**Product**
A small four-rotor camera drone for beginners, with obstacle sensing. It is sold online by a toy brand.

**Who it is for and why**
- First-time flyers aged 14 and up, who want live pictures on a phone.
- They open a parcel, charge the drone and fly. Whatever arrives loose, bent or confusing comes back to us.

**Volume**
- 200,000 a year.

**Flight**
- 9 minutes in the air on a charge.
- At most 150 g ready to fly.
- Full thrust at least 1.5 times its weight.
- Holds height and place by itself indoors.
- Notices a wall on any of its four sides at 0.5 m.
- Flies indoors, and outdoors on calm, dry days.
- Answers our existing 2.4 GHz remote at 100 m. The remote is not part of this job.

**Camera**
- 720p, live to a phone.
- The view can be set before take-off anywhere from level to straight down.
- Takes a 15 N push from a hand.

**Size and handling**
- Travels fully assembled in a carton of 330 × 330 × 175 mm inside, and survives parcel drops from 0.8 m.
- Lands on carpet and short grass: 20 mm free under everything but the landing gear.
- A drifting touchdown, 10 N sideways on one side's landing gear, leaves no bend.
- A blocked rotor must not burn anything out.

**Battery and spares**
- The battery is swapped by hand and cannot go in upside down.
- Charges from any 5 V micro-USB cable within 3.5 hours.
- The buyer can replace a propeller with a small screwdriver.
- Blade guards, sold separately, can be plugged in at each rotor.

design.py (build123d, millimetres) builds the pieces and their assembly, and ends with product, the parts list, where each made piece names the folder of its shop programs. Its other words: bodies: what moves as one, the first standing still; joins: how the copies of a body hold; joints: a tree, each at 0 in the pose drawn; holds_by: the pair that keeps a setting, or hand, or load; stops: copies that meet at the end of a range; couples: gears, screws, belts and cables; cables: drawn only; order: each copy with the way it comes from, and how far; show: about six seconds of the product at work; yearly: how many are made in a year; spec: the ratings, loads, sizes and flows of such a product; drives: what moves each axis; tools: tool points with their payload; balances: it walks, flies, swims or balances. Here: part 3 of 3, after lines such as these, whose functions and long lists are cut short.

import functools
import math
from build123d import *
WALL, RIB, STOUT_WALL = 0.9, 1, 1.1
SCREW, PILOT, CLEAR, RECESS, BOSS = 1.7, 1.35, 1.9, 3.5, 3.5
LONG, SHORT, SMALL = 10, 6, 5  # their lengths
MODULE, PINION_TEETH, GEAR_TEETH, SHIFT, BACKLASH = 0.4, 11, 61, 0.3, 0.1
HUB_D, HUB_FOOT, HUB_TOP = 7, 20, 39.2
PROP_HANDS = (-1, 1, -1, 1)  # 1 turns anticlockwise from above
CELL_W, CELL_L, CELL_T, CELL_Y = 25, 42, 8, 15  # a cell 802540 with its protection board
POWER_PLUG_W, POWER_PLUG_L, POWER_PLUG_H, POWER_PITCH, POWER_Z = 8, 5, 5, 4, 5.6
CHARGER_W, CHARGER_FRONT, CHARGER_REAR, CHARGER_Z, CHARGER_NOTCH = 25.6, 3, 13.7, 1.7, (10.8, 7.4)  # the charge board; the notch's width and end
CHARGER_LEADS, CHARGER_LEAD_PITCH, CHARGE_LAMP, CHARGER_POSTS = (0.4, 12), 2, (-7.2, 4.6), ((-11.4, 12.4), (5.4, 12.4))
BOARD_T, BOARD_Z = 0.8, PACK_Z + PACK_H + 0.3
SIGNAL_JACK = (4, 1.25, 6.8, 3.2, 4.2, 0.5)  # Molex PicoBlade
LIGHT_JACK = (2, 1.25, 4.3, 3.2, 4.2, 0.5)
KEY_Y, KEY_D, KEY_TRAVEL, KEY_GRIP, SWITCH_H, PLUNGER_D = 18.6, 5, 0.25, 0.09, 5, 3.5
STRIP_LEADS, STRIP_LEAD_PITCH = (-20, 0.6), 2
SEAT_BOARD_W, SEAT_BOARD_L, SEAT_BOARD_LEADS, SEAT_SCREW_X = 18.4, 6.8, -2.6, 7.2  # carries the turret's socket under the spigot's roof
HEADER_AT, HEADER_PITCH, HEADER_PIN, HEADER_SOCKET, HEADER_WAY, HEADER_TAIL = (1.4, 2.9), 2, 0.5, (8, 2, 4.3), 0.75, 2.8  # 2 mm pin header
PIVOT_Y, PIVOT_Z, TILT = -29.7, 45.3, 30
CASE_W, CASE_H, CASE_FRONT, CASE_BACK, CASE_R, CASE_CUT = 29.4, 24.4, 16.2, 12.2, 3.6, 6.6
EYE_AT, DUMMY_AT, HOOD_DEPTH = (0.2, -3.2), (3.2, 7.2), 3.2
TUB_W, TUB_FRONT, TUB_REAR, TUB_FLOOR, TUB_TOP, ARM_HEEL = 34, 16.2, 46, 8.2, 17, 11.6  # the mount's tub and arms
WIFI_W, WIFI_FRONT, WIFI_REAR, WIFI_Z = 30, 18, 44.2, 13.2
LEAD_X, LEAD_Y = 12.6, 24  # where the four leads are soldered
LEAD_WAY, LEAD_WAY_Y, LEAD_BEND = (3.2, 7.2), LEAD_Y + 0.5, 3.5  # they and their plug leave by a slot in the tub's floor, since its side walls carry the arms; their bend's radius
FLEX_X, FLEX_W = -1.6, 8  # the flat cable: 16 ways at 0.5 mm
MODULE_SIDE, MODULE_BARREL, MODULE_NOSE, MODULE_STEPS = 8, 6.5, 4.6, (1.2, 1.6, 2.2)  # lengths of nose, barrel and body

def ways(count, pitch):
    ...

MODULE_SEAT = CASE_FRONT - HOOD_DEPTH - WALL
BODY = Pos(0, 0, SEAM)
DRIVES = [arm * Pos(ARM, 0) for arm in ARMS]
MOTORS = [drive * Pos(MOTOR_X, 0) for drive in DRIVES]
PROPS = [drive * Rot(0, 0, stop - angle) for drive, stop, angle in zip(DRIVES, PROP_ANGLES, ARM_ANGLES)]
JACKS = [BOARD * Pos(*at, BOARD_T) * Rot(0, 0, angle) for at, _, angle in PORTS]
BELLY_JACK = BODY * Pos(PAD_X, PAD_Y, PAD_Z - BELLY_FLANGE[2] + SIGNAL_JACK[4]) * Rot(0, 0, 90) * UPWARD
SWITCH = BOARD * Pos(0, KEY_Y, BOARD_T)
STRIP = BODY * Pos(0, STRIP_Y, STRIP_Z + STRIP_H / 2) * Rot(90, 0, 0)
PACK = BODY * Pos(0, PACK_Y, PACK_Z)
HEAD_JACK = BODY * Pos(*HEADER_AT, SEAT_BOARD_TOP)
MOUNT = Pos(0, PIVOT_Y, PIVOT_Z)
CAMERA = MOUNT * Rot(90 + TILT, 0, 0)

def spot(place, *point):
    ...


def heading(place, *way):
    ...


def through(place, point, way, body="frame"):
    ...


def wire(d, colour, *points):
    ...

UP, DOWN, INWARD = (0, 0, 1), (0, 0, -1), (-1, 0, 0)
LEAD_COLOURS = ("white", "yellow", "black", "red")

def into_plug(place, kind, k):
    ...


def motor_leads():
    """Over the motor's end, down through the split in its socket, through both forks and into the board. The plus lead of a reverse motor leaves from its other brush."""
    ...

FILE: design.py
def signal_leads():
    for k, colour in enumerate(LEAD_COLOURS):
        way = ways(*SIGNAL_JACK[:2])[k]
        yield wire(0.7, colour, through(HEAD_JACK, (ways(4, HEADER_PITCH)[k], SEAT_BOARD_LEADS, -BOARD_T), DOWN), through(BODY, (8 + way, -14, 12), (0, -1, -0.3)),  # a slack bow: it is plugged in with the upper shell 45 mm off
                   through(BODY, (-4, -25 + way, 8), INWARD), through(BODY, (-17 + way, -12, 8), (0, 1, 0)), into_plug(JACKS[5], SIGNAL_JACK, k))
        yield wire(0.7, colour, through(BELLY_JACK, (way, 0, -3), DOWN), through(JACKS[4], (way, -8, 6), UP), through(JACKS[4], (way, -4, 10), (0, 1, 0)), into_plug(JACKS[4], SIGNAL_JACK, k))
        rise = (5, 0.6, 2.4, -2.2)[k]  # the loop outside
        yield wire(1.1, colour, through(MOUNT, (LEAD_X, LEAD_Y + way, WIFI_Z), DOWN), through(MOUNT, (LEAD_X, LEAD_Y + way, TUB_FLOOR + RIB), DOWN),
                   through(MOUNT, (LEAD_X + LEAD_BEND, LEAD_Y + way, TUB_FLOOR + RIB - LEAD_BEND), (1, 0, 0)),
                   through(MOUNT, (23, LEAD_Y + way, 7.8 + rise / 4), (1, 0, 0.6)), through(MOUNT, (36, LEAD_Y + way, 13 + rise), (1, 0, 0.3)), through(MOUNT, (42.4 - k / 3, 29 + way, 13.6 + rise), (0, 1, -0.1)),
                   through(MOUNT, (36, 34 + way, 11.6 + rise / 2), (-1, 0, -0.3)), through(BELLY_JACK, (way, 3.6, SIGNAL_JACK[4] + 4.4), (0, -1, 0)), into_plug(BELLY_JACK, SIGNAL_JACK, k))
    for k, colour in enumerate(("red", "black")):
        yield wire(0.7, colour, through(STRIP, (STRIP_LEADS[0] + ways(2, STRIP_LEAD_PITCH)[k], STRIP_LEADS[1], 0), DOWN), into_plug(JACKS[6], LIGHT_JACK, k))
        x = ways(2, POWER_PITCH)[k]
        yield wire(1.3, colour, through(PACK, (x, CELL_Y, POWER_Z), (0, -1, 0)), through(PACK, (x, POWER_PLUG_L, POWER_Z), (0, -1, 0)))
    for x, colour in zip(ways(3, CHARGER_LEAD_PITCH), ("red", "black", "white")):  # the cell's charging leads and its thermistor
        yield wire(0.6, colour, through(PACK, (x / 2.5, CELL_Y, POWER_Z - 0.4), (0, -1, 0)), through(PACK, (CHARGER_LEADS[0] + x, CHARGER_LEADS[1], CHARGER_Z + BOARD_T), DOWN))


def flat_cable():
    """The camera's sixteen-way flat cable, with a loop for the tilt; one ribbon, given core by core"""
    for x in ways(16, FLEX_W / 16):
        x += FLEX_X
        yield wire(0.45, "orange", through(CAMERA, (0.8 * (x - FLEX_X), EYE_AT[1], MODULE_SEAT - sum(MODULE_STEPS[1:])), DOWN, "camera"), through(CAMERA, (x, 0, 1 - CASE_BACK), DOWN, "camera"),
                   through(CAMERA, (x, 2.6, -CASE_BACK - 2.4), (0, 1, 0), "camera"), through(MOUNT, (x, 3.2, 16.6), (0, -1, 0.2)), through(MOUNT, (x, 1.4, 18.6), UP), through(MOUNT, (x, 4, 20.2), (0, 1, -0.35)),
                   through(MOUNT, (x, TUB_FRONT - 2, 15.6), (0, 1, -0.3)), through(MOUNT, (x, WIFI_FRONT + 2, WIFI_Z + BOARD_T + 0.8), (0, 1, -0.1)))


# ---------------------------------------------------------------- The product

ROTORS = ("front left", "front right", "rear right", "rear left")
PROP_COPIES = ("Propeller A-1", "Propeller B-1", "Propeller A-2", "Propeller B-2")
SLEEVE_COPIES = ("Shaft sleeve A-1", "Shaft sleeve B-1", "Shaft sleeve A-2", "Shaft sleeve B-2")
CANS, ARMATURES = ([f"{kind} {part}-{n}" for n in (1, 2) for kind in ("Motor", "Reverse motor")] for part in ("can", "shaft"))
RATIO = GEAR_TEETH / PINION_TEETH
GREY, BLACK, WHITE = "#8e9092 plastic", "#232325 plastic", "#ecebe4 plastic"
MOTOR, REVERSE_MOTOR = (f"coreless motor 8 x 20, shaft 1, 3.7 V, 45000 rpm, {way}" for way in ("clockwise, red and blue leads", "anticlockwise, white and black leads"))
TACT = "tactile switch 6 x 6 x 5, surface mount, 1.6 N"


def made(name, material, finish):
    return {name: {"folder": name.lower().replace(" ", "_"), "material": material, "finish": finish}}


def bought(name, what, material, finish, grams):
    return {name: {"bought": what, "material": material, "finish": finish, "grams": grams}}


def copies(name, count, first=1):
    return [f"{name}-{k}" for k in range(first, first + count)]


def put(names, way=None, travel=30):
    step = {"put": [names] if isinstance(names, str) else names}
    return {**step, "from": list(way), "travel": travel} if way else step

def drive_steps(n):
    return [
        {"group": f"motor {n}", "steps": [put([CANS[n - 1], ARMATURES[n - 1]]), put(f"Pinion-{n}", DOWN, 8)]},
        {"group": f"spindle {n}", "steps": [put(f"Spur gear-{n}"), put(f"Rotor shaft-{n}", UP, 10)]},
        {"group": f"drive {n}", "steps": [put(f"Drive carrier-{n}"), put(f"Bush-{2 * n - 1}", DOWN, 8), put(f"Bush-{2 * n}", UP, 8), put(f"@motor {n}", UP, 25),
                                          put(f"@spindle {n}", DOWN, 35), put(SLEEVE_COPIES[n - 1], UP, 12)]},
        put(f"@drive {n}", UP), put(f"Carrier screw-{n}", UP),
    ]


SIGHT = heading(CAMERA, *UP)
product = {
    "name": "KY102 camera quadcopter",
    "yearly": 200000,
    "pieces": {
        **made("Lower shell", "ABS", GREY), **made("Upper shell", "ABS", GREY), **made("Light lens", "PC", "#2c8fc4 plastic"), **made("Skid", "PP", BLACK),
        **made("Drive carrier", "ABS", BLACK), **made("Pinion", "acetal (POM)", WHITE), **made("Spur gear", "acetal (POM)", WHITE), **made("Shaft sleeve A", "PA6", WHITE), **made("Shaft sleeve B", "PA6", BLACK),
        **made("Rotor shaft", "stainless steel 420", "stainless steel"), **made("Propeller A", "PP", BLACK), **made("Propeller B", "PP", BLACK),
        **made("Flight board", "FR4", "green"), **made("Light board", "FR4", "white"), **made("Infrared board", "FR4", "black"), **made("WiFi board", "FR4", "green"),
        **made("Charge board", "FR4", "green"), **made("Seat board", "FR4", "green"),
        **made("Power button", "acetal (POM)", BLACK), **made("Battery case", "ABS", GREY), **made("Battery lid", "ABS", GREY),
        **made("Cell pad", "foam", "black foam"), **made("Barometer collar", "foam", "black foam"), **made("Barometer foam", "foam", "black foam"),
        **made("Turret pedestal", "ABS", BLACK), **made("Head bottom", "ABS", BLACK), **made("Head top", "ABS", BLACK),
        **made("Camera mount", "ABS", GREY), **made("Cheek cover", "ABS", BLACK), **made("Camera front", "ABS", BLACK), **made("Camera back", "ABS", BLACK),
        **bought("Motor can", MOTOR, "steel, nickel plated", "nickel", 4.66), **bought("Motor shaft", MOTOR, "stainless steel", "steel", 0.18),
        **bought("Reverse motor can", REVERSE_MOTOR, "steel, nickel plated", "nickel", 4.66), **bought("Reverse motor shaft", REVERSE_MOTOR, "stainless steel", "steel", 0.18),
        **bought("Bush", "sintered bronze bush 2 x 4 x 2.5", "sintered bronze SINT-A50, oil-soaked", "bronze", 0.15),
        **bought("Cell", "lithium pouch cell 802540, 3.7 V, 0.7 Ah, 17 A, with protection board and thermistor", "cell in aluminium foil", "aluminium", 16),
        **bought("Battery socket", "battery connector, socket, 2 poles at 4 mm, 15 A", "nylon and brass", BLACK, 0.35),
        **bought("Charge socket", "micro-USB B socket, Molex 47346, 5 V, 1.8 A", "stainless steel and nylon", "steel", 0.2),
        **bought("Battery plug", "battery connector, angled board plug, 2 poles at 4 mm, 15 A", "nylon and brass", BLACK, 0.5),
        **bought("Motor socket", "JST PH header B2B-PH-K, 2 ways, 2 A", "nylon and brass", WHITE, 0.12), **bought("Motor plug", "JST PH housing PHR-2 with crimp contacts, 2 A", "nylon and brass", WHITE, 0.09),
        **bought("Signal socket", "Molex PicoBlade header 53047, 4 ways at 1.25 mm, 1 A", "nylon and brass", WHITE, 0.08),
        **bought("Belly socket", "snap-in panel receptacle with crimp contacts, 4 ways at 1.25 mm, 1 A", "nylon and brass", GREY, 0.3),
        **bought("Signal plug", "Molex PicoBlade plug 51021 with crimp contacts, 4 ways at 1.25 mm, 1 A", "nylon and brass", "dark grey plastic", 0.06),
        **bought("Light socket", "Molex PicoBlade header 53047, 2 ways at 1.25 mm, 1 A", "nylon and brass", WHITE, 0.05),
        **bought("Light plug", "Molex PicoBlade plug 51021 with crimp contacts, 2 ways at 1.25 mm, 1 A", "nylon and brass", WHITE, 0.03),
        **bought("Aerial", "insulated solid copper wire 0.6, cut to 30 mm", "copper", WHITE, 0.09),
        **bought("Switch body", TACT, "pa6", BLACK, 0.25), **bought("Switch plunger", TACT, "pom", GREY, 0.03),
        **bought("Turret socket", "socket strip with fork contacts, 4 ways at 2 mm, 1 A", "nylon and brass", BLACK, 0.1),
        **bought("Turret header", "pin header 1x4, 2 mm pitch, stacking, 23 mm long", "nylon and brass", BLACK, 0.2),
        **bought("Infrared emitter", "infrared LED 3 mm, 940 nm, 1.3 V, 0.03 W", "epoxy", "#4a4650 plastic", 0.1),
        **bought("Infrared receiver", "infrared receiver 38 kHz, domed, 3 V", "epoxy", "#101014 plastic", 0.25),
        **bought("Camera module", "camera module 8 x 8 x 5, 720p with JPEG encoder, with lens and 16-way flat cable, 2.8 V", "plastic and glass", "#101014 plastic", 0.4),
        **bought("Flow sensor", "optical-flow sensor module 8 x 8 x 5, SPI, castellated lands for reflow, with lens, 3.3 V", "plastic and glass", "#101014 plastic", 0.4),
        "Friction ring": {"bought": "ORING 7x1.6"},
        **{name: {"bought": "TAPPING 1.4x10"} for name in ("Shell screw", "Turret screw")},
        "Mount screw": {"bought": "TAPPING 1.7x6"},
        "Skid screw": {"bought": "countersunk thread-forming screw 1.7 x 6", "material": "steel", "finish": "blackened steel", "grams": 0.11,
                       "threads": [{"male": True, "d": SCREW, "pitch": -0.64, "from": [0, 0, -0.8], "to": [0, 0, -SHORT]}]},
        **{name: {"bought": "TAPPING 1.4x5"} for name in ("Propeller screw", "Cheek screw", "Camera screw", "Carrier screw", "Board screw", "Seat screw")},
    },
    "bodies": {
        "frame": ["Lower shell-1", "Upper shell-1"],
        **{f"{name} rotor": [f"Spur gear-{n}", f"Rotor shaft-{n}", SLEEVE_COPIES[n - 1], PROP_COPIES[n - 1], f"Propeller screw-{n}"] for n, name in enumerate(ROTORS, 1)},
        **{f"{name} motor": [ARMATURES[n - 1], f"Pinion-{n}"] for n, name in enumerate(ROTORS, 1)},
        "camera": ["Camera front-1", "Camera back-1", "Camera module-1", *copies("Camera screw", 2), *copies("Friction ring", 2)],
        "power key": ["Switch plunger-1", "Power button-1"],
    },
    "joins": [
        *[[f"{a}-{n}", f"{b}-{n}", "press"] for n in range(1, 5) for a, b in (("Spur gear", "Rotor shaft"), ("Motor plug", "Motor socket"))],
        *[[a, b, "press"] for n in range(1, 5) for a, b in ((CANS[n - 1], f"Drive carrier-{n}"), (f"Pinion-{n}", ARMATURES[n - 1]), (SLEEVE_COPIES[n - 1], f"Rotor shaft-{n}"))],
        *[[f"Bush-{n}", f"Drive carrier-{(n + 1) // 2}", "press"] for n in range(1, 9)],
        *[[f"Signal plug-{n}", socket, "press"] for n, socket in enumerate((*copies("Signal socket", 2), "Belly socket-1"), 1)],
        *[[name, "Flight board-1", "solder"] for name in (*copies("Motor socket", 4), *copies("Signal socket", 2), "Light socket-1", "Switch body-1", "Aerial-1", "Battery plug-1")],
        *[[name, "Infrared board-1", "solder"] for name in (*copies("Infrared emitter", 4), "Infrared receiver-1", "Turret header-1")],
        ["Flow sensor-1", "WiFi board-1", "solder"], ["Charge socket-1", "Charge board-1", "solder"], ["Turret socket-1", "Seat board-1", "solder"],
        ["Barometer collar-1", "Flight board-1", "glue"], ["Barometer foam-1", "Barometer collar-1", "glue"], ["Power button-1", "Switch plunger-1", "press"],
        ["Light plug-1", "Light socket-1", "press"], ["Belly socket-1", "Lower shell-1", "snap"], ["Turret pedestal-1", "Upper shell-1", "snap"],
        ["Battery lid-1", "Battery case-1", "snap"], *[[pad, "Battery case-1", "glue"] for pad in copies("Cell pad", 2)], ["Battery case-1", "Lower shell-1", "snap"],
        ["Camera module-1", "Camera front-1", "glue"],
    ],
    "joints": [
        *[{"name": f"{name} {part}", "type": "hinge", "on": "frame", "moves": f"{name} {part}", "at": list(place.position), "axis": list(UP)}
          for part, places in (("rotor", DRIVES), ("motor", MOTORS)) for name, place in zip(ROTORS, places)],
        {"name": "camera tilt", "type": "hinge", "on": "frame", "moves": "camera", "at": list(MOUNT.position), "axis": [1, 0, 0], "range": [-TILT, 90 - TILT], "holds_by": ["Friction ring-1", "Camera mount-1"]},
        {"name": "power key", "type": "slide", "on": "frame", "moves": "power key", "at": list(SWITCH.position), "axis": list(DOWN), "range": [0, KEY_TRAVEL], "holds_by": ["Switch plunger-1", "Switch body-1"]},
    ],
    "stops": [
        {"joint": "camera tilt", "at": -TILT, "between": ["Camera front-1", "Camera mount-1"]}, {"joint": "camera tilt", "at": 90 - TILT, "between": ["Camera front-1", "Cheek cover-1"]},
        {"joint": "power key", "at": KEY_TRAVEL, "between": ["Switch plunger-1", "Switch body-1"]},  # its upper stop and its spring are inside the switch
    ],
    "couples": [{"follows": f"{name} motor", "drive": f"{name} rotor", "ratio": -RATIO, "between": [f"Pinion-{n}", f"Spur gear-{n}"]} for n, name in enumerate(ROTORS, 1)],
    # Each motor gives 0.78 mN m an ampere above 0.08 A, and the gears pass 90%. Hover: 38 g of thrust at 4200 rpm, 4.4 mN m, 1.2 A.
    # Full power: 66 g at 5550 rpm, 7.5 mN m, 2 A at 3.4 V. A blocked winding of 0.44 ohm would draw 7.7 A, so U1 reads each motor's shunt every millisecond,
    # narrows its pulses to hold the plug's 2 A, and stops all four when one stays at that limit for 0.3 s on pulses too narrow for a turning rotor.
    "drives": [{"joint": f"{name} rotor", "by": [CANS[n - 1], ARMATURES[n - 1]], "rated": 0.0044, "peak": 0.0075, "speed": 5550 * 6, "brake": False} for n, name in enumerate(ROTORS, 1)],
    "tools": [{"on": "Camera module-1", "at": list(spot(CAMERA, *EYE_AT, CASE_FRONT)), "payload_kg": 0}],
    "balances": True,
    # Rails: VBAT, 3.7 V from the cell through its protection and the battery plug J1, 3.9 A in hover and 8 A at most; +3V0, 300 mA from U5 on the flight board; +3V3, 500 mA from the step-down converter U2, which drops only 0.08 V when the cell sags, and +2V8, 300 mA from U3, on the WiFi board.
    # U1 reads VBAT, and takes power off the motors before it falls under 3.15 V.
    # Motors: VBAT and the low-side transistors Q1 to Q4 (15 A, each with a diode and a 20 milliohm shunt that U1 reads), by J2 to J5 and a pair of leads along each arm. They have no brakes or encoders.
    # Gyro, accelerometer, barometer and radio: on the flight board, read by U1; the aerial is a wire through the plated hole TP5.
    # Power key SW1: it starts U5, which U1 then holds on; the next press drops +3V0, and with it the four gates, the light and the camera unit.
    # Camera unit: VBAT through Q6, ground and a serial pair from J6 to the belly's socket, and on by the four outside leads; the front camera by its flat cable, the flow sensor on its own SPI bus, soldered under the WiFi board.
    # Turret: +3V0, ground, a step line and the receiver's echo, from J7 to the seat board with its socket, and on by the header's four pins. Front light: VBAT, switched by Q5, from J8.
    # Charging, with the pack drawn out: 5 V from its micro-USB socket; U1 on the charge board gives 270 mA up to 4.2 V and reads the cell's thermistor, by three leads.
    "cables": [*motor_leads(), *signal_leads(), *flat_cable()],
    "order": [
        put("Lower shell-1"), put("Belly socket-1", DOWN, 10),
        *[step for n in range(1, 5) for step in drive_steps(n)],
        {"group": "flight board", "steps": [put("Flight board-1"), put(["Switch body-1", "Switch plunger-1"], UP, 10), put([*copies("Motor socket", 4), *copies("Signal socket", 2), "Light socket-1", "Aerial-1"], UP, 10), put("Battery plug-1", DOWN, 10),
                                            put("Barometer collar-1", UP, 10), put("Barometer foam-1", UP, 10)]},
        put("@flight board", UP), put(copies("Board screw", 4), UP), put("Light board-1", UP), put([*copies("Motor plug", 4), "Signal plug-1", "Light plug-1"], UP),
        put("Light lens-1", UP), put("Power button-1", UP),
        {"group": "seat board", "steps": [put("Seat board-1"), put("Turret socket-1", UP, 10)]},
        {"group": "upper shell", "steps": [put("Upper shell-1"), put("@seat board", DOWN), put(copies("Seat screw", 2), DOWN)]},
        put("Signal plug-2", UP), put("@upper shell", UP, 45), put(copies("Shell screw", 12), DOWN), put(copies("Skid", 2), DOWN), put(copies("Skid screw", 4), DOWN, 10),
        {"group": "camera", "steps": [put("Camera front-1"), put("Camera module-1", -SIGHT), put("Camera back-1", -SIGHT), put(copies("Camera screw", 2), -SIGHT),
                                      put("Friction ring-1", (1, 0, 0), 10), put("Friction ring-2", INWARD, 10)]},
        {"group": "WiFi board", "steps": [put("WiFi board-1"), put("Flow sensor-1", DOWN, 10)]},
        {"group": "camera unit", "steps": [put("Camera mount-1"), put("@camera", DOWN, 40), put(copies("Cheek cover", 2), DOWN), put(copies("Cheek screw", 2), UP), put("@WiFi board", UP)]},
        put("@camera unit", DOWN), put(copies("Mount screw", 2), DOWN), put("Signal plug-3", DOWN, 10),
        {"group": "infrared board", "steps": [put("Infrared board-1"), put([*copies("Infrared emitter", 4), "Infrared receiver-1"], UP, 15), put("Turret header-1", DOWN, 10)]},
        {"group": "turret", "steps": [put("Head bottom-1"), put("@infrared board", UP), put("Head top-1", UP), put("Turret pedestal-1", DOWN), put(copies("Turret screw", 2), DOWN)]},
        put("@turret", UP),
        put(list(PROP_COPIES), UP), *[put(f"Propeller screw-{n}", heading(prop, 0, 1, 0), 8) for n, prop in enumerate(PROPS, 1)],
        {"group": "charge board", "steps": [put("Charge board-1"), put("Charge socket-1", UP, 10)]},
        {"group": "battery", "steps": [put("Battery case-1"), put(copies("Cell pad", 2), UP), put("@charge board", UP), put("Cell-1", UP), put("Battery socket-1", UP), put("Battery lid-1", UP)]},
        put("@battery", (0, 1, 0), 60),
    ],
    "show": [
        {"move": {"power key": KEY_TRAVEL}, "seconds": 0.3}, {"move": {"power key": 0}, "light": True, "seconds": 0.3},
        *[{"move": {**{f"{name} rotor": hand * turns * 360 for name, hand in zip(ROTORS, PROP_HANDS)}, "camera tilt": tilt}, "seconds": seconds, "steady": True}
          for turns, tilt, seconds in ((2, -TILT, 1.4), (8, 90 - TILT, 2.4), (12, 0, 1.6))],
    ],
    "spec": {
        "grams": 157,
        "volts": 3.7, "watts": 14.5, "run_hours": 0.15,
        "loads": [{"on": prop, "newtons": 0.65, "way": list(UP), "at": list(spot(drive, 0, 0, HUB_TOP))} for prop, drive in zip(PROP_COPIES, DRIVES)],  # full thrust
    },
}
